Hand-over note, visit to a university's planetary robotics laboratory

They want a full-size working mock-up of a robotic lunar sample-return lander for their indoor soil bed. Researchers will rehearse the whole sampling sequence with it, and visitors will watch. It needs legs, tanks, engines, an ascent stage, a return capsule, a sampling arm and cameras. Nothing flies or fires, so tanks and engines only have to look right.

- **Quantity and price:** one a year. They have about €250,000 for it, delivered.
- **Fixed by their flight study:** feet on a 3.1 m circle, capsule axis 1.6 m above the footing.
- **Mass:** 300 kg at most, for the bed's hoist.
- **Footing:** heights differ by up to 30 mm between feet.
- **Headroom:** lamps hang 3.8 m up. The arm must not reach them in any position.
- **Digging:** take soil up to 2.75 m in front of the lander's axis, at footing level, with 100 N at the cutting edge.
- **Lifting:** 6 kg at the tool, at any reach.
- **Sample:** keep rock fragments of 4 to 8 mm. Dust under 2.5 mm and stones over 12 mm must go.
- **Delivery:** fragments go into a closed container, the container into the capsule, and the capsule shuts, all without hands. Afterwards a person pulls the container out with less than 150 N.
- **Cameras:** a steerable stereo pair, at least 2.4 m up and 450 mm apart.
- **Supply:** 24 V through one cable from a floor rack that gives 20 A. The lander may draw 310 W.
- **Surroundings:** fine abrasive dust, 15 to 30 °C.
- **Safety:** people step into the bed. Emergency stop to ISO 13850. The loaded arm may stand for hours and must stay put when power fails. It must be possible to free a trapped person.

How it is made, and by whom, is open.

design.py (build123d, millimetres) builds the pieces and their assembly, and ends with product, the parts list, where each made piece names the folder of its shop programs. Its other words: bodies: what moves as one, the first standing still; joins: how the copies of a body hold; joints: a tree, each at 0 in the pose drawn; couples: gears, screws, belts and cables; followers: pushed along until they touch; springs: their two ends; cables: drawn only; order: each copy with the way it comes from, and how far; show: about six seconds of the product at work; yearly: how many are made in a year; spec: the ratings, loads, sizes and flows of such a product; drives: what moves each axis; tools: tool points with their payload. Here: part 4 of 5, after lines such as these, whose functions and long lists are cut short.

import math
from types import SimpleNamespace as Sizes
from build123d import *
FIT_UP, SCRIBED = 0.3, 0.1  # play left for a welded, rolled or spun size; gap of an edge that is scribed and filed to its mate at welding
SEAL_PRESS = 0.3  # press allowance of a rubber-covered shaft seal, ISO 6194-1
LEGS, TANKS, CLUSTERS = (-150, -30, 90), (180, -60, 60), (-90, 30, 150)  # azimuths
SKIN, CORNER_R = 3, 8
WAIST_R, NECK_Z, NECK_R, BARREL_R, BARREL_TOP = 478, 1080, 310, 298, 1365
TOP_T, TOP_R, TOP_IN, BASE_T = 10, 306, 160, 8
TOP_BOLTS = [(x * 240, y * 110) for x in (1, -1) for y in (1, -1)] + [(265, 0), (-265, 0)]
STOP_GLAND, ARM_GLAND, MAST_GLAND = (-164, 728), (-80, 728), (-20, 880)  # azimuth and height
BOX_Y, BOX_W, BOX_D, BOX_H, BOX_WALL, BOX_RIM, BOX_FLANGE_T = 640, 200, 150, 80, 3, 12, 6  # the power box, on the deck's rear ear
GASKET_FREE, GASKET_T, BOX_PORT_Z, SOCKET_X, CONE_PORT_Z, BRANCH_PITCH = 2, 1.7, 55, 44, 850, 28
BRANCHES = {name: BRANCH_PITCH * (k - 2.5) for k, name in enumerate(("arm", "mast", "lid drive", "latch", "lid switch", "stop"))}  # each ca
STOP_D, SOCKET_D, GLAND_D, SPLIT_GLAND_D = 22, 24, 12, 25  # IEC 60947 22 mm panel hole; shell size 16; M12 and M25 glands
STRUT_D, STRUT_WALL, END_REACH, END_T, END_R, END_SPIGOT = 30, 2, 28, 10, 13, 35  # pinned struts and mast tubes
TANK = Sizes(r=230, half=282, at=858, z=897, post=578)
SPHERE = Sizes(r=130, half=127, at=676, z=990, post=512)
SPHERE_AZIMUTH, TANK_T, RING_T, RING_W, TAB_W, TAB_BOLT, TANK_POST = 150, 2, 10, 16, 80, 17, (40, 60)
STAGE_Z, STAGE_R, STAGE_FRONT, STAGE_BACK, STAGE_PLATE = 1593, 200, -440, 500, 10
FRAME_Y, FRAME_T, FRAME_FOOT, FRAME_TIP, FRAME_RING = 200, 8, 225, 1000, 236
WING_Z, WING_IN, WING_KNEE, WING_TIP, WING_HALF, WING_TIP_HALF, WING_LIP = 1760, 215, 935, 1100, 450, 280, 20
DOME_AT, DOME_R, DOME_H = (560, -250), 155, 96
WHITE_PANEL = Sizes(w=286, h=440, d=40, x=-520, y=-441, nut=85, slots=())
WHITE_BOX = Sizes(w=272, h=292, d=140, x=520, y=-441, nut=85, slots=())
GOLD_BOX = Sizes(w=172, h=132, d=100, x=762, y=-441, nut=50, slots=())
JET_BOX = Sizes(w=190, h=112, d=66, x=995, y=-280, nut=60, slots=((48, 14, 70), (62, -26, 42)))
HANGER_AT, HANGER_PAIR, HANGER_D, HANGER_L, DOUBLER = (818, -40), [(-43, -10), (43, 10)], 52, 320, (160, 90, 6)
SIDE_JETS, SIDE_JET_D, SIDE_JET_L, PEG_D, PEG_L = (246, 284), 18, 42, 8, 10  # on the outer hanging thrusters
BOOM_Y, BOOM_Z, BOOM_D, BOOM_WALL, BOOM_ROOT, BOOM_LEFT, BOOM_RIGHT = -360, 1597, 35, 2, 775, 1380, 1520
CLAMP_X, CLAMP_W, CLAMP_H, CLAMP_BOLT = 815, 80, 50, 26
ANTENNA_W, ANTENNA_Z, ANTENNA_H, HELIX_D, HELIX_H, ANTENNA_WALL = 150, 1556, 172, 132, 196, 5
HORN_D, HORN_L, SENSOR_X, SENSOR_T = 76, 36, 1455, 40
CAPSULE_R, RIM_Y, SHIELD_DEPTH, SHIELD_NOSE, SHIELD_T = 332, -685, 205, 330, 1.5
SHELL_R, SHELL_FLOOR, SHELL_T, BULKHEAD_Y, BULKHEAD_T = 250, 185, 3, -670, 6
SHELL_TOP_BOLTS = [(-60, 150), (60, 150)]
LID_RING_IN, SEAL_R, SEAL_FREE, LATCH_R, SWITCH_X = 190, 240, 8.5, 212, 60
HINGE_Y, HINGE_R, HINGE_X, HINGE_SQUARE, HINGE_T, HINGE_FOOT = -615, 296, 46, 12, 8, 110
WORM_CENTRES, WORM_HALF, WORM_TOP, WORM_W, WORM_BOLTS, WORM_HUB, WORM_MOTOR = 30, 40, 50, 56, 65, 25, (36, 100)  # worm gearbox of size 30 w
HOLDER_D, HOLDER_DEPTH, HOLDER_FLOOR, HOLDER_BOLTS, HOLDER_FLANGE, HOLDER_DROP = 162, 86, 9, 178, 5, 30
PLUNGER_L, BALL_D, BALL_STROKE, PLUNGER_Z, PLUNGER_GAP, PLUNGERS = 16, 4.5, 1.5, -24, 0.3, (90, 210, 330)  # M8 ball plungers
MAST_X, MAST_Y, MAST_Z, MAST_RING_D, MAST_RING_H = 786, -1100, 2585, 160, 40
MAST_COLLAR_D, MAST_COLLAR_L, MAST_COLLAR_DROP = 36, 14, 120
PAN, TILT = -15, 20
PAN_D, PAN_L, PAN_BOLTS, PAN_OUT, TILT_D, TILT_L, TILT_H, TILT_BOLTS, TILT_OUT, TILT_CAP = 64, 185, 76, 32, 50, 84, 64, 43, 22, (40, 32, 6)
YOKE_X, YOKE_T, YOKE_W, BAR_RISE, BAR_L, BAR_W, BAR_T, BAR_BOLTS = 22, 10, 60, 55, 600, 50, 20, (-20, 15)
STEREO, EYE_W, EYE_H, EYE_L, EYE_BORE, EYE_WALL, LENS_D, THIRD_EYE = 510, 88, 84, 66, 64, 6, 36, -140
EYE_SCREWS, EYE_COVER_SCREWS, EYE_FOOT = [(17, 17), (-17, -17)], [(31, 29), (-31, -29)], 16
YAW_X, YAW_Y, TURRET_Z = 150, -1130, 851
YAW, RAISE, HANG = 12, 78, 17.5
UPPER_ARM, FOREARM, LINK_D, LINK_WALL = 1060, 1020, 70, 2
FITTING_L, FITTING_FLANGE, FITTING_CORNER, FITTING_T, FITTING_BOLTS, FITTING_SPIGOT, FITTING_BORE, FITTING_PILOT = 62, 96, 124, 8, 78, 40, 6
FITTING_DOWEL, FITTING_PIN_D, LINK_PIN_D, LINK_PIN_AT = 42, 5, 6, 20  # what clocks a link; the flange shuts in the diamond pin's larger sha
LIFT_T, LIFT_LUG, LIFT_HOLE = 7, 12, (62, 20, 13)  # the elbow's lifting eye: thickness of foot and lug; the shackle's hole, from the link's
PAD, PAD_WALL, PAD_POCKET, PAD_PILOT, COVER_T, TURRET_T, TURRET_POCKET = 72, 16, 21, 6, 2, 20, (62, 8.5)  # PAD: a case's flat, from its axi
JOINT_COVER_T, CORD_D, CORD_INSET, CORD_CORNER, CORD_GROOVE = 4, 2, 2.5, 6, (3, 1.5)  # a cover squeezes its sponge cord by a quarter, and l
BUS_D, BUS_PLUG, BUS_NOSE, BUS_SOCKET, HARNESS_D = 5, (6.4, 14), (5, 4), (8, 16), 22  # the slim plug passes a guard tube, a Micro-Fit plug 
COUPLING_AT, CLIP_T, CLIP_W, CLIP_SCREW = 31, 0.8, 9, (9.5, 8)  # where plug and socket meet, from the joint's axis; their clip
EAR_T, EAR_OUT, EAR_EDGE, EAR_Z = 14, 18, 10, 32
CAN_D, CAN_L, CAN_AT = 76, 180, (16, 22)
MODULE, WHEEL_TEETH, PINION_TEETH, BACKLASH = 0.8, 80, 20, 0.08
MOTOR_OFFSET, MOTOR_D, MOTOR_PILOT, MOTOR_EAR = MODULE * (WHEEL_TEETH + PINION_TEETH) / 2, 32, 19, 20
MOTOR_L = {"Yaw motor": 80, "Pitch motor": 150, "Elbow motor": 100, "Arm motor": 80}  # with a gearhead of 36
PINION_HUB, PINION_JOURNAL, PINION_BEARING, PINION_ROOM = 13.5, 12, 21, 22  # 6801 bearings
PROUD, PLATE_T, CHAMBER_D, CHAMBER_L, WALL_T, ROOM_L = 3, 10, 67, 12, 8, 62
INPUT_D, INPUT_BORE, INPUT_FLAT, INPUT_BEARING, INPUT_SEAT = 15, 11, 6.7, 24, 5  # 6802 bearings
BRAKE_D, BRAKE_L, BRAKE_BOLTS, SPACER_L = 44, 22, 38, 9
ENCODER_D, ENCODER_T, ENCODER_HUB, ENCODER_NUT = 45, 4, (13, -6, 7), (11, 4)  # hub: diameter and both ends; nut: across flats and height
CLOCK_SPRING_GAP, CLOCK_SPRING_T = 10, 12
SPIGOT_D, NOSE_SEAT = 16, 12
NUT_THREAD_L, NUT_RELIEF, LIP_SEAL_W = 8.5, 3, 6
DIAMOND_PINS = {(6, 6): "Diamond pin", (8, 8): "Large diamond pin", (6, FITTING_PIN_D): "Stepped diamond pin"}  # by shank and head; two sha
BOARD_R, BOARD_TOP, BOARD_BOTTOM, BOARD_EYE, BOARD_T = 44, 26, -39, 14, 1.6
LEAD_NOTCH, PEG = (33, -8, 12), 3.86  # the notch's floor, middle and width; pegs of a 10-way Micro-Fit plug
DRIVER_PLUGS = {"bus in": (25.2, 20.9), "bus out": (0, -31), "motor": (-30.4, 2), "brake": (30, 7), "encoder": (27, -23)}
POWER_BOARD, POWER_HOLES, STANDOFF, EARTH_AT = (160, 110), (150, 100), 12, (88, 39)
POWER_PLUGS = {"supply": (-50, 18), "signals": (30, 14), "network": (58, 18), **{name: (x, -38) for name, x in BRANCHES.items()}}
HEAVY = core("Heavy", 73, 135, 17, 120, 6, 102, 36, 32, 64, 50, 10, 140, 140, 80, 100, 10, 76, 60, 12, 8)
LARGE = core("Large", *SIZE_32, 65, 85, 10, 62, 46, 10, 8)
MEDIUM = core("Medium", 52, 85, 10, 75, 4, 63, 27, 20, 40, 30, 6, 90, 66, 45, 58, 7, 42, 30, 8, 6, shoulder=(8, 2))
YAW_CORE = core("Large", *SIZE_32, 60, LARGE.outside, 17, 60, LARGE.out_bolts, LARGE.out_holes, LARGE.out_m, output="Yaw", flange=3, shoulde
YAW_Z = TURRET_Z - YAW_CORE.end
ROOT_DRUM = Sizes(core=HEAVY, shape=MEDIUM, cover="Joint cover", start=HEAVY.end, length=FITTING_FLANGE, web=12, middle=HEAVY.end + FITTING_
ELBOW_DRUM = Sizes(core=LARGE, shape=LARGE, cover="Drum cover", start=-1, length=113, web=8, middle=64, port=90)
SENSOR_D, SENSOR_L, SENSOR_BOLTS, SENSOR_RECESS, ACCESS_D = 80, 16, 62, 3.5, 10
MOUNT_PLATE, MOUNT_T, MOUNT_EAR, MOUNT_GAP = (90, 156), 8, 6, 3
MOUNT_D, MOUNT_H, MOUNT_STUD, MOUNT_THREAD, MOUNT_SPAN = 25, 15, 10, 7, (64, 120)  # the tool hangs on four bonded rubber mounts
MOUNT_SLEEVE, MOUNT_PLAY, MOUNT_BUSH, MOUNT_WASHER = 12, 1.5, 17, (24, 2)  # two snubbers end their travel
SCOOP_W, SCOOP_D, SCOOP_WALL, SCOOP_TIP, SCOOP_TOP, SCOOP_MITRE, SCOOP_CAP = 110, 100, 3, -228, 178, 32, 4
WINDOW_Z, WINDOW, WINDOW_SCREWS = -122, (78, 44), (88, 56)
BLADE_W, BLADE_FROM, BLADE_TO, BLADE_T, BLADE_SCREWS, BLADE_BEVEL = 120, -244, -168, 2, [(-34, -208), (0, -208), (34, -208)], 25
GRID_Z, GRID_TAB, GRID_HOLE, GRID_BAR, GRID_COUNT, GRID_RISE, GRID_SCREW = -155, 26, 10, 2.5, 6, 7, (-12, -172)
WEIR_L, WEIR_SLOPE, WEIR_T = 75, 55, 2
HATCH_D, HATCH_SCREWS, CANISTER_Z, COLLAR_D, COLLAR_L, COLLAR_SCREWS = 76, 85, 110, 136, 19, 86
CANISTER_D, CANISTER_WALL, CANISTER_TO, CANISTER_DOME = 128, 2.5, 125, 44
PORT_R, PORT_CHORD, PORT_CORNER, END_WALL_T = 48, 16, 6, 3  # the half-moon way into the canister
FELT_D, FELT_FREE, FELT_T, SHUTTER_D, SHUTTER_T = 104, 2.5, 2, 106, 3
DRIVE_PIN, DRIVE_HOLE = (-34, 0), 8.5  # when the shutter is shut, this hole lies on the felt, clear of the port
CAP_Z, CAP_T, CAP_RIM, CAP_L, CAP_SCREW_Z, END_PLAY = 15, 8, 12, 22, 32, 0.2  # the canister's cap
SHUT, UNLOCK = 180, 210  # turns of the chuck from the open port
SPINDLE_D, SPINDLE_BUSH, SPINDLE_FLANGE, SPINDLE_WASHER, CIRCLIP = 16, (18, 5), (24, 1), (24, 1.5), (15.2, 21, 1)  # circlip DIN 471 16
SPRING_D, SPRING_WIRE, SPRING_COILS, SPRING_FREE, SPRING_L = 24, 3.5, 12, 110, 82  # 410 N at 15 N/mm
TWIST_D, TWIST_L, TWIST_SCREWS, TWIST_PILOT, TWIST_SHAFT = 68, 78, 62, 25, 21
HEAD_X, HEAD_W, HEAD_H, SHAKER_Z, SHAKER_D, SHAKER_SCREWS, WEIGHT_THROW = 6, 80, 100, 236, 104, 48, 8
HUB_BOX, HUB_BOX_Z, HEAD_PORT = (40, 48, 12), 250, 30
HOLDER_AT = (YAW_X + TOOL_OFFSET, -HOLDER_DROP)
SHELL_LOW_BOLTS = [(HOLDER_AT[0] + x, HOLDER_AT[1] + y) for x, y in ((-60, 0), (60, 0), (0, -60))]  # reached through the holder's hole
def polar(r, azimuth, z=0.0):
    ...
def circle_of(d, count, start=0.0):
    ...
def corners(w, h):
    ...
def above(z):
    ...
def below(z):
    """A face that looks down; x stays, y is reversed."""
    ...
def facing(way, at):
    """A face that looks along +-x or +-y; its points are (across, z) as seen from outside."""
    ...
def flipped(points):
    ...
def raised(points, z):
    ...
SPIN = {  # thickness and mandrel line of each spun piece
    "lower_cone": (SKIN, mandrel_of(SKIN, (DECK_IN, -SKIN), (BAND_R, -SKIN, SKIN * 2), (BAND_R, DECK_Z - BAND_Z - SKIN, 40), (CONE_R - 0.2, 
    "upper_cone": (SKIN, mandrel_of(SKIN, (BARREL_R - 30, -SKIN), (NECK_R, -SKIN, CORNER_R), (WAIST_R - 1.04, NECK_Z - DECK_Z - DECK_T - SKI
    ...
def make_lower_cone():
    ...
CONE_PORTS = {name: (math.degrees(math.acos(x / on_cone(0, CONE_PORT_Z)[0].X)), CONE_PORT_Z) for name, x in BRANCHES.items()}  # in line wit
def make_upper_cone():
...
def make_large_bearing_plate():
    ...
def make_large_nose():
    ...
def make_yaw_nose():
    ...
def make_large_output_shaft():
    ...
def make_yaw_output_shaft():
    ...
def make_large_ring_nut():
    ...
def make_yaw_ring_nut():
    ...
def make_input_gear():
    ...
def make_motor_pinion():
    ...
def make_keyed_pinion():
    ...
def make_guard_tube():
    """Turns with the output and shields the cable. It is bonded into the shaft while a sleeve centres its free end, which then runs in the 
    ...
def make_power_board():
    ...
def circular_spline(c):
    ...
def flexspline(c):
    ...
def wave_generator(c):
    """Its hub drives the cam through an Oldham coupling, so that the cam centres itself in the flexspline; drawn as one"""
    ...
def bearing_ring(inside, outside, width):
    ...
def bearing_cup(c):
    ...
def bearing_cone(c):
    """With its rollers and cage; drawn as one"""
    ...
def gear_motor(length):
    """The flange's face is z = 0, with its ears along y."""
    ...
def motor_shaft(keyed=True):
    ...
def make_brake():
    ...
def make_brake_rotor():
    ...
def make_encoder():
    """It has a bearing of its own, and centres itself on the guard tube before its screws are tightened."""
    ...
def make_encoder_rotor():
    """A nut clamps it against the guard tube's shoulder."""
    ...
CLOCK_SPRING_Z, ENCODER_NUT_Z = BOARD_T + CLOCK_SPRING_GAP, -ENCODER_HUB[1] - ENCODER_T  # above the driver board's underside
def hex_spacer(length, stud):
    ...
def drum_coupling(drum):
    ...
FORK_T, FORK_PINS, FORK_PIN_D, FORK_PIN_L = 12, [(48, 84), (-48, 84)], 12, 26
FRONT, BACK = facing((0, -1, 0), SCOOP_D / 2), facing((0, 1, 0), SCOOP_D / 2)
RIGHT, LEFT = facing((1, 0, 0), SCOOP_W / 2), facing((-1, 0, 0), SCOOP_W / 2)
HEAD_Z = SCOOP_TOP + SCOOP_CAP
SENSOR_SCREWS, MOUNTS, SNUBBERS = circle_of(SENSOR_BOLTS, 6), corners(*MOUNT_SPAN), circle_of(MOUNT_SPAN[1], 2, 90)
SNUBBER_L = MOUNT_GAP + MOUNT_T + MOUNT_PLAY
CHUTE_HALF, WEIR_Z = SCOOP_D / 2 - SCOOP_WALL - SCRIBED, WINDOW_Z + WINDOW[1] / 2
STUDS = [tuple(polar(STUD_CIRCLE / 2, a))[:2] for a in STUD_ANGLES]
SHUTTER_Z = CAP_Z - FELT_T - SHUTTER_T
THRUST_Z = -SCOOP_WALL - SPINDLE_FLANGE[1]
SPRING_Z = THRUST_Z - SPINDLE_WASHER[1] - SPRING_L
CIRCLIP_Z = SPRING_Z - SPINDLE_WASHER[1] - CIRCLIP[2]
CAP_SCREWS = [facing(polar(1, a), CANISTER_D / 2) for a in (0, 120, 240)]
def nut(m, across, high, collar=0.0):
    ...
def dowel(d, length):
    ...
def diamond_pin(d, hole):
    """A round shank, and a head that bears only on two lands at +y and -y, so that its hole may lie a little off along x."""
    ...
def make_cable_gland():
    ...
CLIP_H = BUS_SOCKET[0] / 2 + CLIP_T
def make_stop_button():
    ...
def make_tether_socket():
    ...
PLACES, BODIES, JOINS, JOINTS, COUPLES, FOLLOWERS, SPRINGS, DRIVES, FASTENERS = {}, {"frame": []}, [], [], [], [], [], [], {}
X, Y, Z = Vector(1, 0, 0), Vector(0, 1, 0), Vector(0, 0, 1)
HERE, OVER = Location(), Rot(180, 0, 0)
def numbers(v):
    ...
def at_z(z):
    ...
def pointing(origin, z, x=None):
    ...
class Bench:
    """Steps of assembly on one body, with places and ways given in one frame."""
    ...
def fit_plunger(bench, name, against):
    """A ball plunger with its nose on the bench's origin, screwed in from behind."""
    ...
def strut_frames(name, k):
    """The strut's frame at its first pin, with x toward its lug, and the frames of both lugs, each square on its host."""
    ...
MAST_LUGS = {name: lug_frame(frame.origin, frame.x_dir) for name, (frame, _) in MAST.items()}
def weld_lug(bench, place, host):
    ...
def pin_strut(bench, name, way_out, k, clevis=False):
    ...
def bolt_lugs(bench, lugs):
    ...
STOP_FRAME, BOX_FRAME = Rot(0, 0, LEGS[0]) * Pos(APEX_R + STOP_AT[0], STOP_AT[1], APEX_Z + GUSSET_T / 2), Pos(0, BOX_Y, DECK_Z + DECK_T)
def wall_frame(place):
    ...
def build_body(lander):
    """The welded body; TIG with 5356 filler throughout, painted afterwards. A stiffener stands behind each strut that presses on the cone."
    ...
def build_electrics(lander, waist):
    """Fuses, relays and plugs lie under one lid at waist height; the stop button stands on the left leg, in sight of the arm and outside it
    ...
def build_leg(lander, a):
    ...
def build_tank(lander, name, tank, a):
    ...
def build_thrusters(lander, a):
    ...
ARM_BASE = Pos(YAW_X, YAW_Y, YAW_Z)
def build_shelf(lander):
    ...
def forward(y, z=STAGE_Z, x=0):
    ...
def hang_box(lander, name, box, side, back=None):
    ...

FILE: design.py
def build_stage(lander):
    stage = lander.aside()
    base = stage.put("Stage base", at_z(BARREL_TOP + TOP_T))
    frames = [stage.put("Stage frame", forward(y + FRAME_T / 2), Z, 20, weld=base) for y in (-FRAME_Y, FRAME_Y)]
    case = stage.put("Stage case", forward(STAGE_BACK), Y, 720, weld=frames)
    stage.put("Stage plate", forward(STAGE_FRONT), -Y, 20, weld=case)
    deep = STAGE_BACK + SPIN["stage_dome"][1][-1][1]
    dome = stage.put("Stage dome", forward(deep), Y, 20, weld=case)
    stage.put("Stage nozzle", forward(deep + SKIN + TANK_T) * OVER, Y, 20, weld=dome)
    for k, (name, s) in enumerate((("Right wing", 1), ("Left wing", -1))):
        wing = stage.put(name, at_z(WING_Z) * OVER, Z, 40, weld=frames)
        stage.put("Wing dome", Pos(s * DOME_AT[0], DOME_AT[1], WING_Z + DOME_H - TANK_T) * OVER, Z, 20, weld=wing)
        weld_lug(stage, strut_frames("Wing strut", k)[2], wing)
        stage.put("Wing doubler", Pos(s * HANGER_AT[0], HANGER_AT[1], WING_Z - SKIN - DOUBLER[2] * (s > 0)) * (HERE if s > 0 else OVER), -Z, 20, weld=wing)
    stage.put("Wide cable bush", at_z(STAGE_Z - STAGE_R) * OVER, -Z, 30, press=case)
    lander.bring(stage, "ascent stage", Z, 40)
    lander.screws("Cap", 8, 20, above(BARREL_TOP + TOP_T + BASE_T), TOP_BOLTS, singly=True)
    for k, s in enumerate((1, -1)):
        pin_strut(lander, "Wing strut", (s * 2000, -1000, 0), k)
        hang_box(lander, *(("White box", WHITE_BOX, s, "White box back") if s > 0 else ("White panel", WHITE_PANEL, s)))
        hang_box(lander, "Gold box", GOLD_BOX, s, "Gold box back")
        hang_box(lander, "Right jet box" if s > 0 else "Left jet box", JET_BOX, s, "Jet box back")
        lander.put("Boom clamp", pointing((s * CLAMP_X, BOOM_Y, BOOM_Z), X, Y), -Z, 60)
        lander.screws("Cap", 8, 20, facing(Y, FRAME_T / 2 - FRAME_Y), [(-s * x, z) for x, z in CLAMP_BOLTS])
        inner, outer = (pointing((s * x, y, WING_Z - SKIN - DOUBLER[2]), -Z, X * s) for x, y in HANGERS)
        lander.put("Hanging thruster", inner, -Z, 20)
        jets = lander.aside(outer)
        stem = jets.put("Outer thruster")
        for z in SIDE_JETS:
            jets.put("Side jet", pointing((HANGER_D / 2, 0, z), X), X, PEG_L + 2, glue=stem)
        lander.bring(jets, stem, -Z, 20)
        lander.screws("Cap", 8, 20, above(WING_Z), [(s * x, y) for x, y in HANGERS])
        boom = lander.aside()
        pipe = boom.put("Right boom" if s > 0 else "Left boom", pointing((s * BOOM_ROOT, BOOM_Y, BOOM_Z), X * s, Y))
        if s > 0:
            sensor = boom.at(pointing((SENSOR_X, BOOM_Y, BOOM_Z), X, Y))
            sensor.put("Boom sensor", HERE, Z, 80)
            sensor.screws("Set", 6, 10, facing(X, BOOM_D / 2 + 10), [(0, SENSOR_T / 2)])
            boom.put("Boom horn", pointing((BOOM_RIGHT, BOOM_Y, BOOM_Z), X), X, 40, glue=pipe)
        else:
            antenna = boom.at(Pos(-BOOM_LEFT - ANTENNA_W / 2, BOOM_Y, ANTENNA_Z))
            box = antenna.put("Antenna box", HERE, -X, 20, weld=pipe)
            antenna.put("Antenna cap", at_z(-SKIN), -Z, 20, weld=box)
            cap = antenna.put("Antenna cap", at_z(ANTENNA_H), Z, 20, weld=box)
            can = antenna.put("Antenna can", at_z(ANTENNA_H + SKIN), Z, 20, weld=cap)
            antenna.put("Antenna top", at_z(ANTENNA_H + SKIN + HELIX_H), Z, 20, weld=can)
        lander.bring(boom, pipe, X * s, 100)
        lander.screws("Set", 6, 10, facing(-Y, BOOM_D / 2 + 10 - BOOM_Y), [(s * x, z) for x, z in CLAMP_BOLTS])


HINGE = pointing((0, HINGE_Y, STAGE_Z + HINGE_R), X, Y)


def build_capsule(lander):
    rear = lander.aside()
    shell = rear.put("Back shell", forward(STAGE_FRONT - STAGE_PLATE - SHELL_T))
    rear.put("Hinge bracket", HINGE * at_z(WORM_W / 2), Z, 20, weld=shell)
    bulkhead = rear.put("Bulkhead", forward(BULKHEAD_Y), -Y, 20, weld=shell)
    rear.at(forward(STAGE_FRONT - STAGE_PLATE - SHELL_T)).at(SHELL_HOLE).put("Cable bush", HERE, Z, 10, press=shell)
    lander.bring(rear, "back shell", -Y, 40)
    lander.screws("Cap", 8, 12, forward(STAGE_FRONT - STAGE_PLATE - SHELL_T), SHELL_LOW_BOLTS + SHELL_TOP_BOLTS, singly=True)
    face = lander.at(forward(BULKHEAD_Y - BULKHEAD_T))
    for p in SHELL_TOP_BOLTS:
        face.put("Blanking plug", Pos(*p), Z, 10, press=bulkhead)
    face.put("Latch magnet", Pos(*LATCH_AT), Z, 40)
    face.put("Lid switch", Pos(*SWITCH_AT), Z, 45)
    face.put("Lid seal", HERE, Z, 20, glue=bulkhead)
    holder = face.aside(Pos(*HOLDER_AT))
    holder.put("Canister holder")
    for k, a in enumerate(PLUNGERS, 1):
        fit_plunger(holder.at(pointing(polar(CANISTER_D / 2 + PLUNGER_GAP, a, PLUNGER_Z), -polar(1, a))), f"holder catch {k}", "Canister-1")
    face.bring(holder, "canister holder", Z, 110)
    face.screws("Cap", 4, 12, above(HOLDER_FLANGE), HOLDER_SCREWS)
    hinge = lander.at(HINGE)
    motor = hinge.unit("Lid drive", "Lid drive hub", "lid", HERE, -Z, 60)
    hinge.screws("Cap", 6, 18, above(WORM_W / 2 + HINGE_T), WORM_SCREWS)
    lid = lander.aside(body="lid")
    rim = lid.put("Lid ring", forward(LID_RING_Y))
    lid.put("Heat shield", forward(RIM_Y - SHIELD_DEPTH) * OVER, -Y, 20, weld=rim)
    for z in (HINGE_X, -HINGE_END):
        lid.put("Hinge lug", HINGE * at_z(z), Y, 20, weld=rim)
    lid.put("Latch keeper", forward(LID_RING_Y + 2) * Pos(*LATCH_AT), Y, 20, glue=rim)
    lander.bring(lid, "lid", -Y, 90)
    pin = hinge.at(body="lid")
    pin.put("Hinge shaft", HERE, Z, 110)
    for end in (pin, pin.at(OVER)):
        end.put("Hinge washer", at_z(HINGE_END), Z, 10)
        end.screws("Cap", 5, 10, above(HINGE_END + 2))
    hinge.drive("lid", "lid", [0, 110], motor, 20, 40, 5, axis=-Z)  # it has no brake: its worm locks itself


PAN_FRAME = Pos(MAST_X, MAST_Y, MAST_Z + MAST_RING_H) * Rot(0, 0, PAN)
TILT_FRAME = PAN_FRAME * at_z(13 + TILT_H) * Rot(TILT, 0, 0)
ALONG_X = pointing((0, 0, 0), X, Y)
EYE_Z = BAR_RISE + BAR_T + EYE_H / 2


def build_mast(lander):
    """The tripod is welded in a jig and its tongues are bonded in afterwards; it comes off whole with three screws."""
    tripod = lander.aside()
    collar = tripod.put("Mast ring", Pos(MAST_X, MAST_Y, MAST_Z))
    pipes = {name: tripod.at(frame).put(name, at_z(END_REACH), -Z, 30, weld=collar) for name, (frame, _) in MAST.items()}
    for name, (frame, reach) in MAST.items():
        tripod.at(frame).put("Mast collar", at_z(reach - MAST_COLLAR_DROP), -Z, round(reach), glue=pipes[name])
        tripod.at(frame).put("Strut end", HERE, -Z, END_SPIGOT + 5, glue=pipes[name])
    rear = MAST["Rear mast tube"][0]
    for way, z in zip((-Y, Y), MAST_PORTS):
        tripod.at(rear).put("Cable bush", pointing(way * (STRUT_D / 2) + Z * (END_REACH + z), way), way, 10, press=pipes["Rear mast tube"])
    lander.bring(tripod, "tripod", Z, 35)
    lander.onward(rear.z_dir * 1500)
    bolt_lugs(lander, MAST_LUGS.values())
    top = lander.at(Pos(MAST_X, MAST_Y, MAST_Z + MAST_RING_H))
    motor = top.unit("Pan drive", "Pan flange", "pan head", HERE, Z, PAN_L + 10, Rot(0, 0, PAN))
    top.screws("Cap", 4, 12, above(5), circle_of(PAN_BOLTS, 4, 45))
    top.drive("camera pan", "pan head", [-175 - PAN, 175 - PAN], motor, 5, 11, 10)
    pan = lander.at(PAN_FRAME, "pan head")
    yoke = pan.at(at_z(13 + TILT_H) * ALONG_X)
    yoke.put("Tilt yoke", HERE, Y, 20)
    pan.screws("Cap", 4, 16, above(13 + 8), circle_of(PAN_OUT, 4, 45))
    motor = yoke.unit("Tilt drive", "Tilt flange", "camera bar", at_z(YOKE_X), -Z, 70, Rot(0, 0, TILT))
    yoke.screws("Cap", 3, 12, above(YOKE_X + YOKE_T - 3.5), circle_of(TILT_BOLTS, 4, 45))
    yoke.drive("camera tilt", "camera bar", [-80 - TILT, 80 - TILT], motor, 5, 11, 10)
    tilt = lander.at(TILT_FRAME, "camera bar")
    tilt.put("Tilt bracket", ALONG_X, X, 80)
    tilt.put("Tilt cap", ALONG_X * at_z(BRACKET_X + 8), X, 10)
    tilt.screws("Cap", 3, 20, ALONG_X * at_z(BRACKET_X + 8 + TILT_CAP[2]), circle_of(TILT_OUT, 4, 45))
    bar = tilt.aside()
    bar.put("Camera bar", at_z(BAR_RISE))
    for s in (1, -1):
        eye = bar.aside(forward(-EYE_L / 2, EYE_Z, s * STEREO / 2))
        housing = eye.put("Camera housing")
        eye.put("Stereo camera", at_z(-EYE_WALL), -Z, EYE_L + 5)
        eye.screws("Button", 3, 10, above(0), EYE_SCREWS)
        back = eye.put("Camera back", at_z(-EYE_L - COVER_T), -Z, 10)
        eye.put("Cable bush", below(-EYE_L - COVER_T), -Z, 10, press=back)
        eye.screws("Button", 3, 8, below(-EYE_L - COVER_T), flipped(EYE_COVER_SCREWS))
        bar.bring(eye, housing, Z, 20)
    bar.put("Context camera", Pos(THIRD_EYE, 0, BAR_RISE + BAR_T), Z, 20)
    bar.screws("Cap", 4, 20, below(BAR_RISE + 7), EYE_BOLTS + THIRD_BOLTS)
    tilt.bring(bar, "camera bar", Z, 20)
    tilt.screws("Cap", 5, 30, above(BAR_RISE + BAR_T), [(x, 0) for x in BAR_BOLTS])


CORES = {}  # the frame and both bodies of each core, for the harness


def set_diamond_pins(bench, d, face, points, host, head=None):
    """Where a pilot or dowel in line with the face's origin locates the piece, these only clock it: their lands stand across that line."""
    on = bench.at(face)
    for x, y in points:
        on.put(DIAMOND_PINS[d, head or d], Pos(x, y, -d) * Rot(0, 0, math.degrees(math.atan2(y, x))), Z, d + 4, press=host)


def build_core(parent, name, c, place, turn, moves, limits, housing, motor, rated, peak, speed):
    """Motor, 4:1 spur pair and 100:1 strain-wave set. turn: how far the output stands turned.
    The joint's zero is taught with a level on the machined flats of case and drum, and stored in the encoder."""
    case, size, fast, faster = parent.aside(place), c.name, f"{name} input", f"{name} motor"
    shaft, out = case.at(body=fast), case.at(Rot(0, 0, turn), moves)
    housing = case.put(housing)
    rear = case.unit("Input bearing outer", "Input bearing inner", fast, at_z(c.chamber - INPUT_SEAT), Z, 45)
    axis, mesh, straddled = Pos(*MOTOR_AT, c.wall) * Rot(0, 0, 45), Rot(0, 0, 180 / PINION_TEETH), c is not MEDIUM  # a gap faces the wheel's tooth
    if straddled:
        under = case.unit("Pinion bearing outer", "Pinion bearing inner", faster, Pos(*MOTOR_AT, c.chamber - INPUT_SEAT), Z, 45)
    gear = shaft.put("Input gear", at_z(c.chamber), Z, 60, press=rear[1])
    front = case.unit("Input bearing outer", "Input bearing inner", fast, at_z(c.plate), Z, 30)
    if straddled:
        small = case.at(axis, faster).put("Keyed pinion", at_z(WALL_T) * mesh, Z, 50, press=under[1])
        over = case.unit("Pinion bearing outer", "Pinion bearing inner", faster, Pos(*MOTOR_AT, c.plate), Z, 30)
        JOINS.extend([[under[0], housing, "press"], [over[1], small, "press"]])
        set_diamond_pins(case, 6, above(c.plate), plate_dowel(c), housing)
    case.put(f"{size} bearing plate", at_z(c.plate), Z, 30, press=[front[0], over[0]] if straddled else front[0])
    wave = shaft.put(f"{size} wave generator", HERE, Z, 30, glue=gear)  # its hub on the flat, with retaining compound
    JOINS.extend([[rear[0], housing, "press"], [front[1], gear, "press"]])

    nose = case.aside()
    snout, spindle = nose.put(f"{c.output} nose"), nose.at(Rot(0, 0, turn), moves)
    rings, arbor = (f"{c.output} bearing outer", f"{c.output} bearing inner"), nose.aside()
    axle = arbor.at(Rot(0, 0, turn), moves).put(f"{c.output} output shaft")
    first = arbor.unit(*rings, moves, at_z(c.first), Z, 50)  # pressed by its inner ring, with the shaft's flange on the anvil
    nose.bring(arbor, f"{name} output shaft", -Z, c.end + 10)  # pressed by the outer ring, with a sleeve that passes the flange
    second = nose.unit(*rings, moves, at_z(c.nut) * OVER, Z, 50)  # pressed by both rings at once, while a stepped anvil backs flange and nose
    for outer, inner in (first, second):
        JOINS.extend([[axle, inner, "press"], [outer, snout, "press"]])
    spindle.put(f"{c.output} ring nut", at_z(c.nut), Z, 20)  # the yaw's tapered pair is greased, and turned while it is set to 2 kN by its running torque
    nose.put(f"{size} seal", at_z(c.nut + (c.nut_h - LIP_SEAL_W) / 2), Z, 20, press=snout)
    set_diamond_pins(spindle, c.out_m, above(c.end), output_dowels(c), axle)
    cup = spindle.put(f"{size} flexspline", HERE, -Z, c.cup + 10)
    spindle.screws("Cap", c.cup_m, 2 * c.cup_m, below(c.cup - 3), cup_screws(c))
    nose.put(f"{size} circular spline", HERE, -Z, 30)  # meshed in sight, while the cup is still round
    nose.screws("Cap", c.m, 20 if c is MEDIUM else 25, above(NOSE_SEAT), spline_screws(c))
    spindle.put("Guard tube", at_z(c.guard), -Z, 60, glue=axle)
    case.bring(nose, f"{name} nose", Z, 100)  # the wave generator enters last
    case.screws("Cap", c.m, 20 + 5 * c.m, above(NOSE_SEAT), nose_screws(c))

    drive = case.aside(axis)
    stator, rotor = drive.unit(motor, f"{motor} shaft", faster, turn=mesh)
    if not straddled:
        pinion = drive.at(at_z(WALL_T) * mesh, faster)
        small = pinion.put("Motor pinion", HERE, Z, 20)
        pinion.screws("Set", 4, 4, facing(Y, 6.5), [(0, -2)])
    case.bring(drive, f"{name} gear motor", -Z, ROOM_L + 25)
    case.screws("Cap", 3, 10, below(c.wall - 4), flipped(MOTOR_EARS))
    case.unit("Brake", "Brake rotor", fast, at_z(c.wall), -Z, ROOM_L + 5)
    case.step([case.copy("Brake stud", Pos(*p, c.wall - BRAKE_L) * OVER) for p in BRAKE_SCREWS], -Z, 70)
    case.unit("Encoder", "Encoder rotor", moves, at_z(c.encoder), -Z, 45)
    board = case.at(at_z(c.encoder - ENCODER_T) * Rot(0, 180, 0))
    board.at(body=moves).put("Encoder nut", at_z(ENCODER_NUT_Z), Z, 30)
    board.put("Driver board", HERE, Z, 35)
    board.step([board.copy("Clock spring spacer", Pos(*p, BOARD_T)) for p in BRAKE_SCREWS], Z, 40)
    board.unit("Clock spring", "Clock spring hub", moves, HERE, Z, 35)
    board.screws("Button", 3, 16, above(CLOCK_SPRING_Z + CLOCK_SPRING_T), BRAKE_SCREWS)

    case.drive(name, moves, limits, [stator, rotor], rated, peak, speed)
    case.hinge(fast, fast)
    case.hinge(faster, faster, (*MOTOR_AT, 0))
    COUPLES.append({"follows": fast, "drive": name, "ratio": -100, "between": [wave, cup], "unit": True})
    COUPLES.append({"follows": faster, "drive": fast, "ratio": -WHEEL_TEETH / PINION_TEETH, "between": [small, gear]})
    CORES[name] = Sizes(c=c, case=case, housing=housing, board=board, out=out)
    return case


def close_core(bench, name, cover, cap):
    """The cover goes on once the core stands in its place and its lead is plugged in."""
    c = CORES[name].c
    on = Bench(CORES[name].case.frame, bench.body, bench.steps).at(at_z(c.back - JOINT_COVER_T))
    on.put(f"{c.name} cover seal", at_z(JOINT_COVER_T + CORD_GROOVE[1] - CORD_D), -Z, 10)
    hood = on.aside()
    lid = hood.put(cover)
    if cap == "Motor can":
        can = hood.put(cap, Pos(*CAN_AT) * OVER, -Z, 20, weld=lid)
        hood.put("Can end", Pos(*CAN_AT, -CAN_L), -Z, 20, weld=can)
    else:
        hood.put(cap, Pos(*MOTOR_AT) * OVER, -Z, 10, glue=lid)
    on.bring(hood, lid, -Z, 110)
    on.screws("Button", 3, 10, below(0), flipped(cover_screws(c)))


def couple_bus(bench, floor):
    """A clock spring's lead meets the next lead under a cover; the pair lies in a clip on the floor, along y."""
    on, axis = bench.at(floor), pointing((0, 0, CLIP_H), Y, X)
    pair = on.aside()
    socket = pair.put("Bus socket", axis)
    pair.put("Bus clip", HERE, -Y, 20, clamp=socket)
    pair.put("Bus plug", axis, -Y, 6, press=socket)
    on.bring(pair, socket, Z, 90)
    on.screws("Button", 3, 6, above(2 * CLIP_T), [CLIP_SCREW])


def build_link(bench, drum_name, drum, tube_name, length, far_fitting, after, fork=False):
    """A drum on the output shaft, and the tube along its y. Gives the place of the next core, whose nose points left.
    The fittings are bonded in a jig that holds both flanges parallel and their dowel holes in one plane, and are then drilled with the tube and closed by solid pins in epoxy.
    Every flange and flat of the arm is set on anaerobic sealant."""
    c, top, screws, span = drum.core, drum.start + drum.length, cover_screws(drum.shape), length - 2 * PAD
    root = bench.put(drum_name, HERE, Z, 90)
    bench.screws("Cap", c.out_m, {8: 20, 12: 25}[drum.web], above(c.end + drum.web), output_screws(c))
    set_diamond_pins(bench.at(at_z(drum.middle)), 6, facing(Y, PAD), [(FITTING_DOWEL, 0)], root, FITTING_PIN_D)
    link = bench.aside(pointing((0, PAD, drum.middle), Y, X))
    pipe = link.put(tube_name, at_z(FITTING_L))
    for end, name in ((link, "Link fitting"), (link.at(at_z(span) * OVER), far_fitting)):
        fitting = end.put(name, HERE, -Z, FITTING_SPIGOT + 5, glue=pipe)
        end.put("Link pin", Pos(-LINK_D / 2, 0, FITTING_L + LINK_PIN_AT) * Rot(0, 90, 0), X, LINK_D + 5, press=[fitting, pipe])
    bench.bring(link, pipe, Y, 20)
    bench.screws("Cap", 6, 18, pointing((0, PAD + FITTING_T, drum.middle), Y, X), PAD_SCREWS, singly=True)
    couple_bus(bench, drum_coupling(drum))
    bench.put(f"{drum.shape.name} cover seal", at_z(top - CORD_GROOVE[1]), Z, 10)
    bench.put(drum.cover, at_z(top), Z, 10)
    face = bench.at(at_z(top + JOINT_COVER_T))
    face.screws("Button", 3, 10, HERE, screws[2 * fork:])
    if fork:
        plate = face.put("Stow fork", HERE, Z, 10)
        face.screws("Cap", 3, 22, above(FORK_T), screws[:2])
        for p in FORK_PINS:
            face.put("Stow pin", Pos(*p, FORK_T), Z, PEG_L + 2, glue=plate)
    return Pos(0, length, drum.middle) * (Rot(0, 0, 180) if fork else OVER) * at_z(-after.middle)

def bolt_core(bench, name, eye=False):
    core = CORES[name]
    set_diamond_pins(core.case.at(at_z(core.c.middle)), 6, facing(Y, PAD), [(FITTING_DOWEL, 0)], core.housing, FITTING_PIN_D)
    on = Bench(core.case.frame, bench.body, bench.steps)
    on.bring(core.case, f"{name} core", -Y, 20)
    flange = on.at(pointing((0, PAD + FITTING_T, core.c.middle), Y, X))
    if eye:
        flange.put("Lifting eye", HERE, Z, 20)
        flange.screws("Cap", 6, 25, above(LIFT_T), PAD_SCREWS[:2], singly=True)
    flange.screws("Cap", 6, 18, HERE, PAD_SCREWS[2 * eye:], singly=True)


def bolt_ears(bench, c):
    bench.screws("Cap", 8, 30, pointing((0, PAD - EAR_T, c.middle), -Y, X), corners(2 * c.ear, 2 * EAR_Z))


OPENING, SHOULDER_Z = 90 - RAISE + HANG, TURRET_Z + TURRET_T + PAD


def build_arm(lander):
    turret = lander.at(ARM_BASE * Rot(0, 0, YAW) * at_z(YAW_CORE.end), "turret")
    plate = turret.put("Turret plate", HERE, Z, 20)
    turret.screws("Cap", 8, 25, above(TURRET_T - TURRET_POCKET[1]), output_screws(LARGE))
    turret.put("Large dowel", Pos(0, HEAVY.ear, TURRET_T - 8), Z, 12, press=plate)
    set_diamond_pins(turret, 8, above(TURRET_T), [(0, -HEAVY.ear)], plate)

    place = pointing((-HEAVY.middle, 0, TURRET_T + PAD), X, -Y)
    case = build_core(turret, "shoulder pitch", HEAVY, place, -90 - RAISE, "upper arm", [RAISE - 110, RAISE + 45], "Heavy case", "Pitch motor", 450, 600, 2.4)
    turret.bring(case, "pitch core", Z, 20)
    bolt_ears(turret.at(place), HEAVY)
    couple_bus(turret.at(place), PITCH_COUPLING)
    close_core(turret, "shoulder pitch", "Pitch cover", "Motor can")
    upper = turret.at(place * Rot(0, 0, -90 - RAISE), "upper arm")
    place = build_link(upper, "Shoulder drum", ROOT_DRUM, "Upper arm tube", UPPER_ARM, "Elbow fitting", LARGE)

    build_core(upper, "elbow", LARGE, place, OPENING, "forearm", [15 - OPENING, 345 - OPENING], "Elbow case", "Elbow motor", 200, 280, 5.4)
    bolt_core(upper, "elbow", eye=True)
    close_core(upper, "elbow", "Elbow cover", "Elbow motor cap")
    fore = upper.at(place * Rot(0, 0, OPENING), "forearm")
    place = build_link(fore, "Elbow drum", ELBOW_DRUM, "Forearm tube", FOREARM, "Link fitting", MEDIUM, fork=True)

    build_core(fore, "wrist", MEDIUM, place, -HANG, "tool", [-170, 170], "Medium case", "Arm motor", 140, 200, 5.4)
    bolt_core(fore, "wrist")
    close_core(fore, "wrist", "Wrist cover", "Motor cap")
    wrist = fore.at(place * Rot(0, 0, -HANG) * at_z(MEDIUM.end), "tool")
    gauge = wrist.aside()
    sensor = gauge.put("Force sensor")
    gauge.put("Bus plug", at_z(SENSOR_RECESS), -Z, 10, press=sensor)
    wrist.bring(gauge, sensor, Z, 20)
    wrist.screws("Cap", 6, 16, above(7), output_screws(MEDIUM))
    return wrist.at(pointing((0, 0, SENSOR_L + MOUNT_T + MOUNT_GAP + SCOOP_W / 2), Y, -Z))


def build_mounts(wall):
    """Each snubber's screw clamps a sleeve to the scoop; the plate's bush stands clear of it all round, and can't pass its washer."""
    wall.step([wall.copy("Mount rubber", Pos(*p)) for p in MOUNTS], Z, MOUNT_STUD + 2)
    carrier = wall.aside(at_z(MOUNT_GAP))
    plate = carrier.put("Mount plate")
    for p in SNUBBERS:
        carrier.put("Mount bush", Pos(*p), -Z, 10, press=plate)
    wall.bring(carrier, plate, Z, 20)
    wall.screws("Cap", 6, 12, above(MOUNT_H + MOUNT_EAR), MOUNTS)
    for name, z in (("Mount sleeve", 0), ("Mount washer", SNUBBER_L)):
        wall.step([wall.copy(name, Pos(*p, z)) for p in SNUBBERS], Z, 25)
    wall.screws("Cap", 6, 25, above(SNUBBER_L + MOUNT_WASHER[1]), SNUBBERS)


def build_sieve(scoop, chute):
    pocket, slope = scoop.aside(), Rot(90 - WEIR_SLOPE, 0, 0)
    weir = pocket.put("Sieve weir", Pos(0, -CHUTE_HALF, WEIR_Z + WEIR_T / 2) * slope * Pos(0, WEIR_L / 2, -WEIR_T))
    cheeks = [pocket.put("Sieve cheek", ALONG_X * at_z(s * (WINDOW[0] + WEIR_T) / 2 - WEIR_T / 2), X * s, 10, weld=weir) for s in (1, -1)]
    scoop.bring(pocket, "sieve pocket", -Z, 190)
    JOINS.extend([piece, chute, "weld"] for piece in (weir, *cheeks))


WITHDRAW = 650  # how far the tool draws back from the canister, to clear the lid


def build_canister(port, chute):
    """The collar keeps the canister from turning. The chuck turns its shutter, shut at half a turn, and lets it go a little further on."""
    port.put("Spindle bush", at_z(THRUST_Z), -Z, SCOOP_D + 5, press=chute)
    port.put("Port felt", HERE, Z, 10, glue=chute)
    port.put("Canister collar", HERE, Z, 10)
    port.screws("Cap", 3, 6, above(3), corners(COLLAR_SCREWS, COLLAR_SCREWS))
    head = port.aside(body="canister")
    cap = head.put("Canister cap")
    felt = head.put("Port felt", at_z(CAP_Z - FELT_FREE), -Z, 10, glue=cap)
    shutter = head.at(body="shutter").put("Canister shutter", at_z(SHUTTER_Z), -Z, 10)
    head.put("Shutter screw", at_z(CAP_Z) * OVER, -Z, 15)
    chuck = port.aside(body="chuck")
    hub = chuck.put("Canister chuck")
    pin = chuck.put("Drive pin", Pos(*DRIVE_PIN, SHUTTER_Z + SHUTTER_T - 10.3), Z, 12, press=hub)
    head.bring(chuck, "chuck", -Z, 10)
    head.step([head.copy("Bayonet stud", Pos(*p, CAP_Z) * OVER) for p in STUDS], -Z, 20)
    port.bring(head, "canister cap", Z, 140)
    spindle = port.at(body="chuck")
    _, coil, _ = (spindle.put(name, at_z(z), -Z, 120) for name, z in (("Spindle washer", SPRING_Z + SPRING_L), ("Chuck spring", SPRING_Z), ("Spindle washer", SPRING_Z - SPINDLE_WASHER[1])))
    spindle.put("Circlip", at_z(CIRCLIP_Z), -Z, 30, snap=hub)  # pressed home over a taper sleeve
    SPRINGS.append({"copy": coil, "from": ["chuck", numbers(port.point(0, 0, SPRING_Z))], "to": ["chuck", numbers(port.point(0, 0, SPRING_Z + SPRING_L))]})
    motor = port.unit("Canister drive", "Canister drive shaft", "chuck", at_z(-SCOOP_D), -Z, 35)
    port.screws("Cap", 3, 10, below(-SCOOP_D - 6), corners(TWIST_SCREWS, TWIST_SCREWS), singly=True)
    canister = port.at(body="canister")
    canister.put("Canister", HERE, Z, 20)
    for face in CAP_SCREWS:
        canister.screws("Button", 3, 8, face, [(0, CAP_SCREW_Z)])
    port.drive("canister turn", "chuck", [UNLOCK - 350, UNLOCK + 10], motor, 21, 50, 4.2)
    port.slide("canister release", "canister", [0, WITHDRAW], comes_out=True, after={"canister turn": UNLOCK}, holds_by=["Bayonet stud-1", hub])
    canister.hinge("shutter", "shutter", holds_by=[felt, shutter])
    FOLLOWERS.append({"joint": "shutter", "between": [shutter, pin], "pushed": True})


def build_tool(tool):
    scoop = tool.aside()
    chute = scoop.put("Scoop")
    scoop.put("End wall", at_z(CANISTER_Z - PORT_CHORD), Z, 100, weld=chute)
    cap = scoop.put("Scoop cap", at_z(SCOOP_TOP), Z, 20, weld=chute)
    head = scoop.at(Pos(HEAD_X, 0, HEAD_Z))
    box = head.put("Tool head", HERE, Z, 20, weld=cap)
    head.put("Cable bush", pointing((0, HEAD_W / 2, HEAD_PORT), Y), Y, 10, press=box)
    for p in MOUNTS + SNUBBERS:
        scoop.at(RIGHT).put("Large clinch nut", Pos(*p, -SCOOP_WALL) * OVER, -Z, 6, press=chute)
    build_sieve(scoop, chute)
    build_mounts(scoop.at(RIGHT))
    tool.bring(scoop, "scoop", -X, 30)
    tool.screws("Cap", 5, 12, facing(-X, -SCOOP_W / 2 - MOUNT_GAP - 5), SENSOR_SCREWS)
    for p in SENSOR_SCREWS:
        tool.at(RIGHT).put("Access plug", Pos(*p, -SCOOP_WALL) * OVER, -Z, SCOOP_W, press=chute)
    tool.put("Scoop hatch", LEFT, -X, 10)
    tool.screws("Button", 3, 6, LEFT.offset(COVER_T), circle_of(HATCH_SCREWS, 3, 90))
    tool.put("Coarse grid", at_z(GRID_Z) * OVER, -Z, 90)
    for wall, spot in ((RIGHT, GRID_SCREW), (LEFT, (-GRID_SCREW[0], GRID_SCREW[1]))):
        tool.screws("Button", 5, 12, wall, [spot])
        tool.at(wall).put("Scoop nut", Pos(*spot, -SCOOP_WALL - FIT_UP - 2) * OVER, -Z, 12)
    front = tool.at(FRONT)
    front.put("Blade", HERE, Z, 10)
    front.screws("Button", 5, 12, above(BLADE_T), BLADE_SCREWS)
    front.step([front.copy("Scoop nut", Pos(*p, -SCOOP_WALL) * OVER) for p in BLADE_SCREWS], -Z, 12)
    front.put("Fine screen", Pos(0, WINDOW_Z), Z, 10)
    front.put("Screen frame", Pos(0, WINDOW_Z, 1), Z, 10)
    front.screws("Button", 3, 8, above(4), raised(corners(*WINDOW_SCREWS), WINDOW_Z))
    build_canister(front.at(Pos(0, CANISTER_Z)), chute)

    side = tool.at(Pos(HEAD_X, 0, SHAKER_Z) * facing(-X, HEAD_W / 2).location)
    motor = side.unit("Shaker motor", "Shaker shaft", "shaker weight", at_z(-SCOOP_WALL), -Z, 20)
    side.onward(Y * 80)
    side.screws("Button", 3, 8, above(0), [(11, 0), (-11, 0)])
    weight = side.at(Pos(0, -WEIGHT_THROW, 3), "shaker weight")
    weight.put("Shaker weight", HERE, Z, 20)
    weight.screws("Set", 3, 5, facing(Y, 15), [(0, 5)])
    side.put("Shaker cover", HERE, Z, 25)
    side.screws("Cap", 3, 20, above(16), corners(SHAKER_SCREWS, SHAKER_SCREWS))
    side.drive("shaker", "shaker weight", None, motor, 0.03, 0.08, 36000, brake=False)
    face = tool.at(Pos(HEAD_X, 0, HUB_BOX_Z) * facing(-Y, HEAD_W / 2).location)
    face.put("Tool junction", HERE, Z, 10)
    face.screws("Cap", 3, 12, above(HUB_BOX[2] - 4), [(0, 18), (0, -18)])
    top = tool.at(Pos(HEAD_X, 0, HEAD_Z + HEAD_H))
    top.put("Head lid", HERE, Z, 20)
    top.screws("Button", 3, 8, facing(Y, HEAD_W / 2), [(22, -6), (-22, -6)])


def build_lander():
    lander = Bench()
    build_electrics(lander, build_body(lander))
    build_shelf(lander)
    for a in LEGS:
        build_leg(lander, a)
    for a in TANKS:
        build_tank(lander, "Tank", TANK, a)
    build_tank(lander, "Sphere", SPHERE, SPHERE_AZIMUTH)
    build_stage(lander)
    build_capsule(lander)
    build_mast(lander)
    tool = build_arm(lander)
    build_tool(tool)
    for a in CLUSTERS:
        build_thrusters(lander, a)
    return lander, tool


LANDER, TOOL = build_lander()


def offering(gap):
    """The arm's angles that hold the canister on the holder's axis, so far short of its floor; the scoop is upside down and the elbow in front."""
    out = YAW_Y - (BULKHEAD_Y - BULKHEAD_T + HOLDER_DEPTH - gap - CANISTER_TO - SCOOP_D / 2)
    up = STAGE_Z - HOLDER_DROP + CANISTER_Z - SHOULDER_Z
    far = math.hypot(out, up)
    corner = lambda a, b, opposite: math.degrees(math.acos((a * a + b * b - opposite ** 2) / (2 * a * b)))
    pitch = RAISE - math.degrees(math.atan2(up, out)) + corner(UPPER_ARM, far, FOREARM)
    elbow = 360 - corner(UPPER_ARM, FOREARM, far) - OPENING
    return dict(zip(("shoulder yaw", "shoulder pitch", "elbow", "wrist"), numbers((-YAW, pitch, elbow, pitch - elbow + 180))))


def copies(name, piece):
    return [place * piece for place in PLACES[name]]


# ---------------------------------------------------------------- harness
CABLES = []


def cable(d, finish, *runs):
    """Each run is a bench and the corners on it; every corner is rounded to a little over three diameters."""
    spots = [(bench.body, bench.point(p)) for bench, *points in runs for p in map(Vector, points)]
    ways = [(b[1] - a[1]).normalized() for a, b in zip(spots, spots[1:])]
    through = [(*spots[0], ways[0])]
    for (body, corner), u, v in zip(spots[1:], ways, ways[1:]):
        r, half = 3.1 * d, math.radians(u.get_angle(v)) / 2
        if half < 0.02:
            through.append((body, corner, u))
            continue
        start, inward, count = corner - u * (r * math.tan(half)), (v - u * u.dot(v)).normalized(), math.ceil(half / 0.14)
        for a in (2 * half * k / count for k in range(count + 1)):
            through.append((body, start + u * (r * math.sin(a)) + inward * (r - r * math.cos(a)), u * math.cos(a) + inward * math.sin(a)))
    through.append((*spots[-1], ways[-1]))
    apart = [b for a, b in zip(through, through[1:]) if (b[1] - a[1]).length > 0.5]
    CABLES.append({"d": d, "finish": f"{finish} rubber", "through": [[body, numbers(p), numbers(way)] for body, p, way in through[:1] + apart]})


def lifted(plug, *heights):
    return [(*plug, z) for z in heights]


POWER = LANDER.at(BOX_FRAME * at_z(STANDOFF))
PORT_LEVEL = BOX_PORT_Z - STANDOFF  # of glands and socket, above the power board


def wall(place):
    return LANDER.at(wall_frame(place))


def branch(name):
    """From its plug through a gland of the power box and a bush of the upper cone, and over the deck's inner edge."""
    inside = wall(CONE_PORTS[name]).point(0, 0, -40)
    return (POWER, *lifted(POWER_PLUGS[name], 10, PORT_LEVEL), (BRANCHES[name], -BOX_D / 2 - 30, PORT_LEVEL)), (wall(CONE_PORTS[name]), (0, 0, 42), (0, 0, -40)), (LANDER, (0.8 * inside.X, 0.8 * inside.Y, inside.Z))


def board_plug(core):
    x, y = DRIVER_PLUGS["bus in"]
    return core.board, (x, 47, 4), (x, y + 4, 4)


def bus_in(core):
    """From outside a case's flat, past the board's edge and into its plug."""
    z = core.c.middle + HARNESS_Z
    return (core.case, (0, PAD + 14, z), (0, PAD - 18, z + 2)), board_plug(core)


def bus_out(core, to):
    """From the clock spring's hub through the guard tube; all of it turns with the output."""
    return core.out, (0, 0, core.c.guard - 1), (0, 0, to)


def wire_core(core):
    level = CLOCK_SPRING_Z + CLOCK_SPRING_T - 2
    cable(2, "black", (core.board, *lifted(DRIVER_PLUGS["bus out"], 8, level), (0, -ENCODER_D / 2, level)))  # the clock spring's flat lead
    x, y = DRIVER_PLUGS["motor"]
    cable(2.5, "black", (core.board, (x, MOTOR_AT[1] - MOTOR_D / 2, 15), (x, y, 15), (x, y, BOARD_T + 5)))
    edge, middle = LEAD_NOTCH[0] + 5, LEAD_NOTCH[1]
    for plug, y, r, z in (("brake", middle + 3, BRAKE_D / 2, -22), ("encoder", middle - 3, BRAKE_D / 2 + 0.5, -3.2)):
        cable(2, "grey", (core.board, (math.sqrt(r * r - y * y), y, z), (edge, y, z), (edge, y, 14), *lifted(DRIVER_PLUGS[plug], 14, BOARD_T + 5)))


def wire_arm():
    yaw, pitch, elbow, wrist = CORES.values()
    cable(BUS_D, "black", *branch("arm"), (wall(ARM_GLAND), (0, 0, -90), (0, 0, 60)), (LANDER, (80, -925, 700), (YAW_X, -985, YAW_Z + LARGE.middle + HARNESS_Z)), *bus_in(yaw))
    plug, socket, clip = (0, -BUS_PLUG[1], CLIP_H), (0, BUS_SOCKET[1], CLIP_H), pitch.case.at(PITCH_COUPLING)
    cable(BUS_D, "black", bus_out(yaw, YAW_CORE.end + TURRET_T), (clip, (0, -COUPLING_AT, CLIP_H), plug))
    cable(BUS_D, "black", (clip, socket, (0, 32, CLIP_H), (-2, 32, 39)), board_plug(pitch))
    for core, drum, after in ((pitch, ROOT_DRUM, elbow), (elbow, ELBOW_DRUM, wrist)):  # in a link it passes beside both pins
        clip, level, pin = core.out.at(drum_coupling(drum)), core.c.end + drum.web + CLIP_H, PAD + FITTING_L + LINK_PIN_AT
        z = drum.middle + math.copysign(10, level - drum.middle)
        cable(BUS_D, "black", bus_out(core, level), (clip, plug))
        cable(BUS_D, "black", (clip, socket, (0, 22, CLIP_H)), (core.out, (0, PAD + 24, drum.port or z), (0, pin, z)), (after.case, (0, pin, after.c.middle - 10)), *bus_in(after))
    cable(BUS_D, "black", bus_out(wrist, MEDIUM.end + SENSOR_RECESS - BUS_PLUG[1]))
    for core in CORES.values():
        wire_core(core)
    x, y = DRIVER_PLUGS["brake"]
    cable(2, "grey", (pitch.board, (MOTOR_D / 2 - MOTOR_AT[0], MOTOR_AT[1], 18), (10, MOTOR_AT[1], 18), (x - 2, y, 18), (x - 2, y, BOARD_T + 5)))  # the pitch motor's own brake
    x, front, back = SCOOP_W / 2 + MOUNT_H + MOUNT_EAR + 3, -HEAD_W / 2, HEAD_W / 2
    cable(4, "grey", (TOOL, (x, 0, SENSOR_D / 2), (x, 0, HEAD_Z + 10), (x - 20, back + 22, HEAD_Z + HEAD_PORT), (HEAD_X, back + 22, HEAD_Z + HEAD_PORT), (HEAD_X, back - 12, HEAD_Z + HEAD_PORT), (HEAD_X + 20, 0, HUB_BOX_Z - 10), (HEAD_X + 2, front + 14, HUB_BOX_Z), (HEAD_X + 2, front, HUB_BOX_Z)))
    cable(2, "black", (TOOL, (HEAD_X - 2.5, front, HUB_BOX_Z), (HEAD_X - 2.5, front + 12, HUB_BOX_Z), (HEAD_X - 2.5, -13.9, SHAKER_Z + 8)))
    cable(4, "white", (TOOL, (HEAD_X - HUB_BOX[0] / 2, front - 6, HUB_BOX_Z - 14), (-38, front - 16, HUB_BOX_Z - 22), (-72, -58, 160), (-88, -58, 60), (-76, 90, CANISTER_Z), (-TWIST_D / 2, 90, CANISTER_Z)))


def wire_mast():
    pipe, top = LANDER.at(MAST["Rear mast tube"][0].offset(END_REACH)), LANDER.at(Pos(MAST_X, MAST_Y, MAST_Z + MAST_RING_H))
    cable(5, "black", *branch("mast"), (wall(MAST_GLAND), (0, 0, -90), (0, 0, 60)),
          (pipe, (0, -50, MAST_PORTS[0]), (0, 3, MAST_PORTS[0]), (0, -3, MAST_PORTS[1]), (0, 40, MAST_PORTS[1])), (top, (0, 0, -PAN_L - 30), (0, 0, -PAN_L)))
    pan, bar, axis = LANDER.at(PAN_FRAME, "pan head"), LANDER.at(TILT_FRAME, "camera bar"), 13 + TILT_H
    cable(4, "black", (pan, (0, 0, 13), (0, 0, 35), (-50, 0, 35), (-50, 0, axis - TILT_D / 2)))
    eye, rear = BAR_RISE + BAR_T + 23, BAR_W / 2 + 3
    cable(4, "black", (pan, (YOKE_X - TILT_L, 0, axis)), (bar, (THIRD_EYE + 20, 0, 0), (THIRD_EYE, 50, 40), (THIRD_EYE, 50, eye), (THIRD_EYE, 20, eye)))
    for s in (1, -1):
        x, end, level = THIRD_EYE + s * 14, s * STEREO / 2, BAR_RISE + BAR_T / 2
        cable(3, "black", (bar, (x, 20, eye), (x, 44, eye), (x + s * 16, rear, level), (end - s * 30, rear, level), (end, 58, EYE_Z - 24), (end, 58, EYE_Z), (end, 38 + EYE_WALL - EYE_L / 2, EYE_Z)))


def wire_capsule():
    rear, face = STAGE_FRONT - STAGE_PLATE, BULKHEAD_Y - BULKHEAD_T
    for plug, d, x, *ends in (("lid drive", 4, -4.5, (0, rear - SHELL_T - SHELL_PORT, STAGE_Z + 20), (0, rear - SHELL_T - SHELL_PORT, STAGE_Z + HINGE_R + WORM_CENTRES - WORM_MOTOR[0] / 2)),
                              ("latch", 3, 0, (0, face + 90, STAGE_Z - 150), (0, face + 55, STAGE_Z + LATCH_AT[1]), (0, face + 34, STAGE_Z + LATCH_AT[1])),
                              ("lid switch", 3, 4, (40, face + 95, STAGE_Z - 150), (SWITCH_X, face + 58, STAGE_Z + SWITCH_AT[1]), (SWITCH_X, face + 40, STAGE_Z + SWITCH_AT[1]))):
        cable(d, "black", *branch(plug), (LANDER, (x, 0, NECK_Z), (x, 0, STAGE_Z), (x, rear - 24, STAGE_Z), *ends))


def wire_lander():
    back = BOX_D / 2 - 22
    for plug, d, finish, x, z in (("supply", 6, "black", -5, 0), ("signals", 5, "black", 5, 0), ("network", 4, "blue", 0, 7)):
        cable(d, finish, (POWER, (SOCKET_X + x, back, PORT_LEVEL + z), (SOCKET_X + x, back - 3 * d, PORT_LEVEL + z), *lifted(POWER_PLUGS[plug], PORT_LEVEL + z, 10)))
    cable(3, "green", (POWER, (SOCKET_X + 6, back, PORT_LEVEL + 7), (SOCKET_X + 6, EARTH_AT[1] + 4, PORT_LEVEL + 7), (EARTH_AT[0], EARTH_AT[1] + 4, PORT_LEVEL + 7), (EARTH_AT[0], EARTH_AT[1] + 4, 2 - STANDOFF)))
    cable(4, "yellow", *branch("stop"), (wall(STOP_GLAND), (0, 0, -90), (0, 0, 60)), (LANDER.at(STOP_FRAME), (0, 0, -66), (0, 0, -48)))
    wire_arm()
    wire_mast()
    wire_capsule()


wire_lander()


if __name__ == "__main__":
    assembly = Compound(children=[
        *copies("Floor ring", make_floor_ring()),  # Floor ring
        *copies("Stiffener", make_stiffener()),  # Stiffener
        *copies("Lower cone", make_lower_cone()),  # Lower cone
        *copies("Radial strut", make_radial_strut()),  # Radial strut
        *copies("Leg gusset", make_leg_gusset()),  # Leg gusset
        *copies("Side strut right", make_side_strut_right()),  # Side strut right
        *copies("Deck strut left", make_deck_strut_left()),  # Deck strut left
        *copies("Deck strut right", make_deck_strut_right()),  # Deck strut right
        *copies("Side strut left", make_side_strut_left()),  # Side strut left
        *copies("Lug", make_lug()),  # Lug
        *copies("Clevis lug", make_clevis_lug()),  # Clevis lug
        *copies("Stop tab", make_stop_tab()),  # Stop tab
        *copies("Outrigger prop", make_outrigger_prop()),  # Outrigger prop
        *copies("Thruster block", make_thruster_block()),  # Thruster block
        *copies("Block cap", make_block_cap()),  # Block cap
        *copies("Valve box", make_valve_box()),  # Valve box
        *copies("Rear thruster block", make_thruster_block()),  # Rear thruster block
        *copies("Rear block cap", make_block_cap()),  # Rear block cap
        *copies("Jet arm", make_jet_arm()),  # Jet arm
        *copies("Rear outrigger left", make_rear_outrigger_left()),  # Rear outrigger left
        *copies("Rear outrigger right", make_rear_outrigger_right()),  # Rear outrigger right
        *copies("Mast gusset", make_mast_gusset()),  # Mast gusset
        *copies("Middle deck", make_middle_deck()),  # Middle deck
        *copies("Tank post", make_tank_post()),  # Tank post
        *copies("Sphere post", make_sphere_post()),  # Sphere post
        *copies("Upper cone", make_upper_cone()),  # Upper cone
        *copies("Barrel", make_barrel()),  # Barrel
        *copies("Top ring", make_top_ring()),  # Top ring
        *copies("Power box", make_power_box()),  # Power box
        *copies("Box flange", make_box_flange()),  # Box flange
        *copies("Box gasket", make_box_gasket()),  # Box gasket
        *copies("Box lid", make_box_lid()),  # Box lid
        *copies("Board spacer", hex_spacer(STANDOFF, 6)),  # Board spacer
        *copies("Power board", make_power_board()),  # Power board
        *copies("Stop button", make_stop_button()),  # Stop button
        *copies("Stop button nut", nut(STOP_D, 28, 6)),  # Stop button nut
        *copies("Tether socket", make_tether_socket()),  # Tether socket
        *copies("Socket nut", nut(SOCKET_D, 30, 5)),  # Socket nut
        *copies("Cable gland", make_cable_gland()),  # Cable gland
        *copies("Gland nut", nut(12, 18, 6)),  # Gland nut
        *copies("Shelf", make_shelf()),  # Shelf
        *copies("Backing plate", make_backing_plate()),  # Backing plate
        *copies("Large case", make_large_case()),  # Large case
        *copies("Input bearing outer", bearing_ring(18.1, INPUT_BEARING, INPUT_SEAT)),  # Input bearing outer
        *copies("Input bearing inner", bearing_ring(INPUT_D, 17.9, INPUT_SEAT)),  # Input bearing inner
        *copies("Input gear", make_input_gear()),  # Input gear
        *copies("Large bearing plate", make_large_bearing_plate()),  # Large bearing plate
        *copies("Large wave generator", wave_generator(LARGE)),  # Large wave generator
        *copies("Large circular spline", circular_spline(LARGE)),  # Large circular spline
        *copies("Yaw nose", make_yaw_nose()),  # Yaw nose
        *copies("Yaw bearing outer", bearing_cup(YAW_CORE)),  # Yaw bearing outer
        *copies("Yaw bearing inner", bearing_cone(YAW_CORE)),  # Yaw bearing inner
        *copies("Yaw output shaft", make_yaw_output_shaft()),  # Yaw output shaft
        *copies("Yaw ring nut", make_yaw_ring_nut()),  # Yaw ring nut
        *copies("Large nose", make_large_nose()),  # Large nose
        *copies("Large bearing outer", bearing_ring(LARGE.land + 1.2, LARGE.outside, LARGE.wide)),  # Large bearing outer
        *copies("Large bearing inner", bearing_ring(LARGE.bore, LARGE.land + 1, LARGE.wide)),  # Large bearing inner
        *copies("Large output shaft", make_large_output_shaft()),  # Large output shaft
        *copies("Large ring nut", make_large_ring_nut()),  # Large ring nut
        *copies("Large seal", bearing_ring(LARGE.land, LARGE.outside + SEAL_PRESS, LIP_SEAL_W)),  # Large seal
        *copies("Large dowel", dowel(8, 16)),  # Large dowel
        *copies("Diamond pin", diamond_pin(6, 6)),  # Diamond pin
        *copies("Large diamond pin", diamond_pin(8, 8)),  # Large diamond pin
        *copies("Stepped diamond pin", diamond_pin(6, FITTING_PIN_D)),  # Stepped diamond pin
        *copies("Large flexspline", flexspline(LARGE)),  # Large flexspline

        *copies("Guard tube", make_guard_tube()),  # Guard tube
        *copies("Yaw motor", gear_motor(MOTOR_L["Yaw motor"])),  # Yaw motor
        *copies("Yaw motor shaft", motor_shaft()),  # Yaw motor shaft
        *copies("Motor pinion", make_motor_pinion()),  # Motor pinion
        *copies("Keyed pinion", make_keyed_pinion()),  # Keyed pinion
        *copies("Pinion bearing outer", bearing_ring(15.1, PINION_BEARING, INPUT_SEAT)),  # Pinion bearing outer
        *copies("Pinion bearing inner", bearing_ring(PINION_JOURNAL, 14.9, INPUT_SEAT)),  # Pinion bearing inner
        *copies("Brake", make_brake()),  # Brake
        *copies("Brake rotor", make_brake_rotor()),  # Brake rotor
        *copies("Brake stud", hex_spacer(SPACER_L, 28)),  # Brake stud
        *copies("Encoder", make_encoder()),  # Encoder
        *copies("Encoder rotor", make_encoder_rotor()),  # Encoder rotor
